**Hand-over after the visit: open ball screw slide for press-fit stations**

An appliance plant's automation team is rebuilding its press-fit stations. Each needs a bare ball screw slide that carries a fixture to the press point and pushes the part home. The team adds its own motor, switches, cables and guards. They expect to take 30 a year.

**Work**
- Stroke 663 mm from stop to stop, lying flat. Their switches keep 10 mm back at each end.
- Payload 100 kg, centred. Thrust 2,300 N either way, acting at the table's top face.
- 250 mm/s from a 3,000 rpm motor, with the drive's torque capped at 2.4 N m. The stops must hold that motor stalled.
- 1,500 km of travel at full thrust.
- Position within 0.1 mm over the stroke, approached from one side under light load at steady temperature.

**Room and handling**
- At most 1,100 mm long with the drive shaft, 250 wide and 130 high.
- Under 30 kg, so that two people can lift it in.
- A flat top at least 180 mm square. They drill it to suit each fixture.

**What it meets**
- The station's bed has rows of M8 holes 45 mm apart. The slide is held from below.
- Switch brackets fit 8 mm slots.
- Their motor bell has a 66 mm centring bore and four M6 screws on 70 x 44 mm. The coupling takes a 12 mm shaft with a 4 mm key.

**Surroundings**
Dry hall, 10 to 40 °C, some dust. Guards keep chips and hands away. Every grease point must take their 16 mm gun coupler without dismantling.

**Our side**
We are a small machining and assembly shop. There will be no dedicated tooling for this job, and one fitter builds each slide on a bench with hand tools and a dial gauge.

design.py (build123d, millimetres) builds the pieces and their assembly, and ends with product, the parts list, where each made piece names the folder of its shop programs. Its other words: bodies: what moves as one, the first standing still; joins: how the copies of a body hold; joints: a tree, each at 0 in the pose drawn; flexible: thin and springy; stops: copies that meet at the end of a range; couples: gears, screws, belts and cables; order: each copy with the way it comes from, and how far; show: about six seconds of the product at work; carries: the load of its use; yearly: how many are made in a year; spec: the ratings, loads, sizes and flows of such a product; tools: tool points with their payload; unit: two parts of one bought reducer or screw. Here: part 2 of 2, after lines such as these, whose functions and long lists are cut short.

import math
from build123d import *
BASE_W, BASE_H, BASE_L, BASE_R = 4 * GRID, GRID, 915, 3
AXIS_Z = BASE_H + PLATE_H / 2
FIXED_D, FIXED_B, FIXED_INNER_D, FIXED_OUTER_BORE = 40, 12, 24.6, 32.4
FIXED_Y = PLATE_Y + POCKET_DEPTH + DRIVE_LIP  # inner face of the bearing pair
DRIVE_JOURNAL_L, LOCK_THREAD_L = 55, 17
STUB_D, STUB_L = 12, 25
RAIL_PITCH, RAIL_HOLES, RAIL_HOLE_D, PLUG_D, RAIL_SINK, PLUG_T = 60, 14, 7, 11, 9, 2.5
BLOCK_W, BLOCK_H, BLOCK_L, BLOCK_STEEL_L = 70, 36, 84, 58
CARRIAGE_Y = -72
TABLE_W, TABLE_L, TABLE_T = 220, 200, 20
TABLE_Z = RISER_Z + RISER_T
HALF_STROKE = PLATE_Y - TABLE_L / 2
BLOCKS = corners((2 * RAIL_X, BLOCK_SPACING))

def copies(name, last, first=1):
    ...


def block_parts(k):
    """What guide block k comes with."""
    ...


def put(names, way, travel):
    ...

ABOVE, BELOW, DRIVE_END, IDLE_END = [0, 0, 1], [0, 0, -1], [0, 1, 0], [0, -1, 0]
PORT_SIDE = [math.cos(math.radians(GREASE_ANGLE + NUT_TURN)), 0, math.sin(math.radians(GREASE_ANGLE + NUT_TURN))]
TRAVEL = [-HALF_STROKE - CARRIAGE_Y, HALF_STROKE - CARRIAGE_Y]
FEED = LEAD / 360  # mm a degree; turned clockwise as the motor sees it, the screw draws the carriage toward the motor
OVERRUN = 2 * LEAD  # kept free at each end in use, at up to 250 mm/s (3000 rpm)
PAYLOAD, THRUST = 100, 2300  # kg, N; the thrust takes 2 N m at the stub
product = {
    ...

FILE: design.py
    "joins": [
        *[[plug, f"Rail-{k // RAIL_HOLES + 1}", "press"] for k, plug in enumerate(copies("Rail plug", 2 * RAIL_HOLES))],
        *[[cap, "Base profile-1", "press"] for cap in copies("Profile cap", 4)],
        *[[strip, "Base profile-1", "snap"] for strip in copies("Slot strip", 2)],
        *[[dowel, "Drive plate-1", "press"] for dowel in copies("Dowel", 2)],
        *[[dowel, "Carriage plate-1", "press"] for dowel in copies("Dowel", 6, 3)],
        *[[dowel, "Nut housing-1", "press"] for dowel in copies("Dowel", 8, 7)],
        ["Lip seal-1", "Drive plate-1", "press"],
        ["Lip seal-2", "Bearing cover-1", "press"],
        ["Drive key-1", "Ball screw-1", "press"],
        ["Circlip-1", "Ball screw-1", "snap"],
    ],
    "joints": [
        {"name": "screw", "type": "hinge", "on": "frame", "moves": "spindle", "at": [0, FIXED_Y + FIXED_B, AXIS_Z], "axis": IDLE_END, "range": [end / FEED for end in TRAVEL]},
        {"name": "travel", "type": "slide", "on": "frame", "moves": "carriage", "at": [0, CARRIAGE_Y, AXIS_Z], "axis": DRIVE_END, "range": TRAVEL},
        *[{"name": f"cage {k}", "type": "hinge", "on": "frame", "moves": f"cage {k}", "at": [0, FIXED_Y + (k - 0.5) * FIXED_B, AXIS_Z], "axis": IDLE_END} for k in (1, 2)],
    ],
    "couples": [{"follows": "travel", "drive": "screw", "ratio": FEED, "between": ["Ball nut-1", "Ball screw-1"], "unit": True}],
    "stops": [  # they bear a stalled motor; the host machine's limit switches end the travel before them, and its guards cover the gaps
        {"joint": "travel", "at": TRAVEL[0], "between": ["Carriage plate-1", "Idle plate-1"]},
        {"joint": "travel", "at": TRAVEL[1], "between": ["Carriage plate-1", "Drive plate-1"]},
    ],
    "tools": [{"on": "Carriage plate-1", "at": [0, CARRIAGE_Y, TABLE_Z + TABLE_T], "payload_kg": PAYLOAD}],
    "order": [
        {"put": ["Base profile-1"]},
        put(copies("Rail slot nut", 2 * RAIL_HOLES), IDLE_END, BASE_L),
        put(copies("End slot nut", 4), DRIVE_END, 80),
        put(copies("End slot nut", 8, 5), IDLE_END, 80),
        put(copies("Slot strip", 2), ABOVE, 20),
        put(copies("Rail", 2), ABOVE, 30),
        put(copies("Rail screw", 2 * RAIL_HOLES), ABOVE, 40),  # from the middle outward, with each rail pressed against its shoulder
        # the angled nipples can only be turned while their blocks are off the rails
        *[{"group": f"block {k}", "steps": [{"put": block_parts(k)}, put(f"Block nipple-{k}", DRIVE_END if y > 0 else IDLE_END, 15)]} for k, (_, y) in enumerate(BLOCKS, 1)],
        put(copies("Rail plug", RAIL_HOLES), ABOVE, 10),
        put("@block 1", IDLE_END, BASE_L / 2),
        put("@block 4", DRIVE_END, BASE_L / 2 + BLOCK_L),
        put(copies("Rail plug", 2 * RAIL_HOLES, RAIL_HOLES + 1), ABOVE, 10),  # once a dial gauge, run along on block 1, has found the second rail parallel
        put("@block 2", IDLE_END, BASE_L / 2),
        put("@block 3", DRIVE_END, BASE_L / 2 + BLOCK_L),
        {"group": "cover", "steps": [{"put": ["Bearing cover-1"]}, put("Lip seal-2", IDLE_END, 20)]},
        {"group": "drive end", "steps": [
            {"put": ["Drive plate-1"]},
            put("Lip seal-1", IDLE_END, 15),
            put("Bearing flange-1", IDLE_END, 15),
            put(copies("Flange screw", 4), IDLE_END, 60),  # with both soles pressed on a surface plate, so that they lie in one plane
            put(copies("Dowel", 2), BELOW, 20),
            *[put([f"Fixed outer ring-{k}", f"Fixed inner ring-{k}", f"Fixed ball cage-{k}"], DRIVE_END, 30) for k in (1, 2)],  # packed with grease
            put("@cover", DRIVE_END, 15),
            put(copies("Cover screw", 4), DRIVE_END, 35)]},
        put("@drive end", ABOVE, 60),
        put(copies("Plate screw", 2) + copies("Foot screw", 2), ABOVE, 80),
        {"group": "housing", "steps": [{"put": ["Nut housing-1"]}, put(copies("Dowel", 8, 7), ABOVE, 20)]},
        {"group": "screw drive", "steps": [
            {"put": ["Ball screw-1", "Ball nut-1"]},
            put("Nut nipple-1", PORT_SIDE, 20),  # before the housing, while its head has room to go round
            put("@housing", IDLE_END, BASE_L / 2),
            put(copies("Nut screw", 6), DRIVE_END, 120),  # with the nut run up to the long journal: a bit of 150 keeps the driver beyond the stub
            put("Bearing spacer-1", DRIVE_END, 90)]},
        put("@screw drive", IDLE_END, BASE_L + DRIVE_JOURNAL_L + STUB_L),
        put("Bearing spacer-2", DRIVE_END, 60),
        put(["Lock nut-1", "Lock pad-1"], DRIVE_END, 50),
        put("Lock screw-1", ABOVE, 25),
        put("Drive key-1", ABOVE, 30),
        {"group": "idle end", "steps": [
            {"put": ["Idle plate-1"]},
            put(["Floating outer ring-1", "Floating inner ring-1"], DRIVE_END, 30),
            put("Bearing flange-2", DRIVE_END, 15),
            put(copies("Flange screw", 8, 5), DRIVE_END, 60)]},  # on the surface plate, as at the drive end
        put("@idle end", IDLE_END, 70),
        put("Circlip-1", IDLE_END, 15),
        {"group": "table", "steps": [
            {"put": ["Carriage plate-1"]},
            put(copies("Dowel", 6, 3), BELOW, 20),
            put(copies("Riser", 2), BELOW, 20),
            put(copies("Riser screw", 2), BELOW, 40)]},
        put("Housing shim-1", ABOVE, 20),
        put("@table", ABOVE, 30),
        put(copies("Housing screw", 4), ABOVE, 30),
        put(copies("Block screw", 16), ABOVE, 60),  # tightened at the drive end, where the screw centres the table on the blocks; one rail's row first
        put(copies("Plate screw", 4, 3) + copies("Foot screw", 4, 3), ABOVE, 80),  # with the carriage run near the idle end, which the nut then centres
        put(copies("Profile cap", 2), IDLE_END, 20),
        put(copies("Profile cap", 4, 3), DRIVE_END, 70),
    ],
    "show": [
        {"move": {"screw": (TRAVEL[1] - OVERRUN) / FEED}, "seconds": 2.4},
        {"move": {"screw": (TRAVEL[0] + OVERRUN) / FEED}, "seconds": 3.9},
        {"move": {"screw": 0}, "seconds": 1.5},
    ],
    "carries": [{"on": ["Carriage plate-1"], "newtons": 10 * PAYLOAD}],
    "spec": {
        "grams": 26000,
        "work": [{"drive": "screw", "by": "motor", "out": "travel", "travel": 2 * HALF_STROKE, "newtons": THRUST, "rated": 3000}],  # the customer's motor
        "loads": [{"on": "Carriage plate-1", "newtons": THRUST, "way": DRIVE_END}],
    },
}
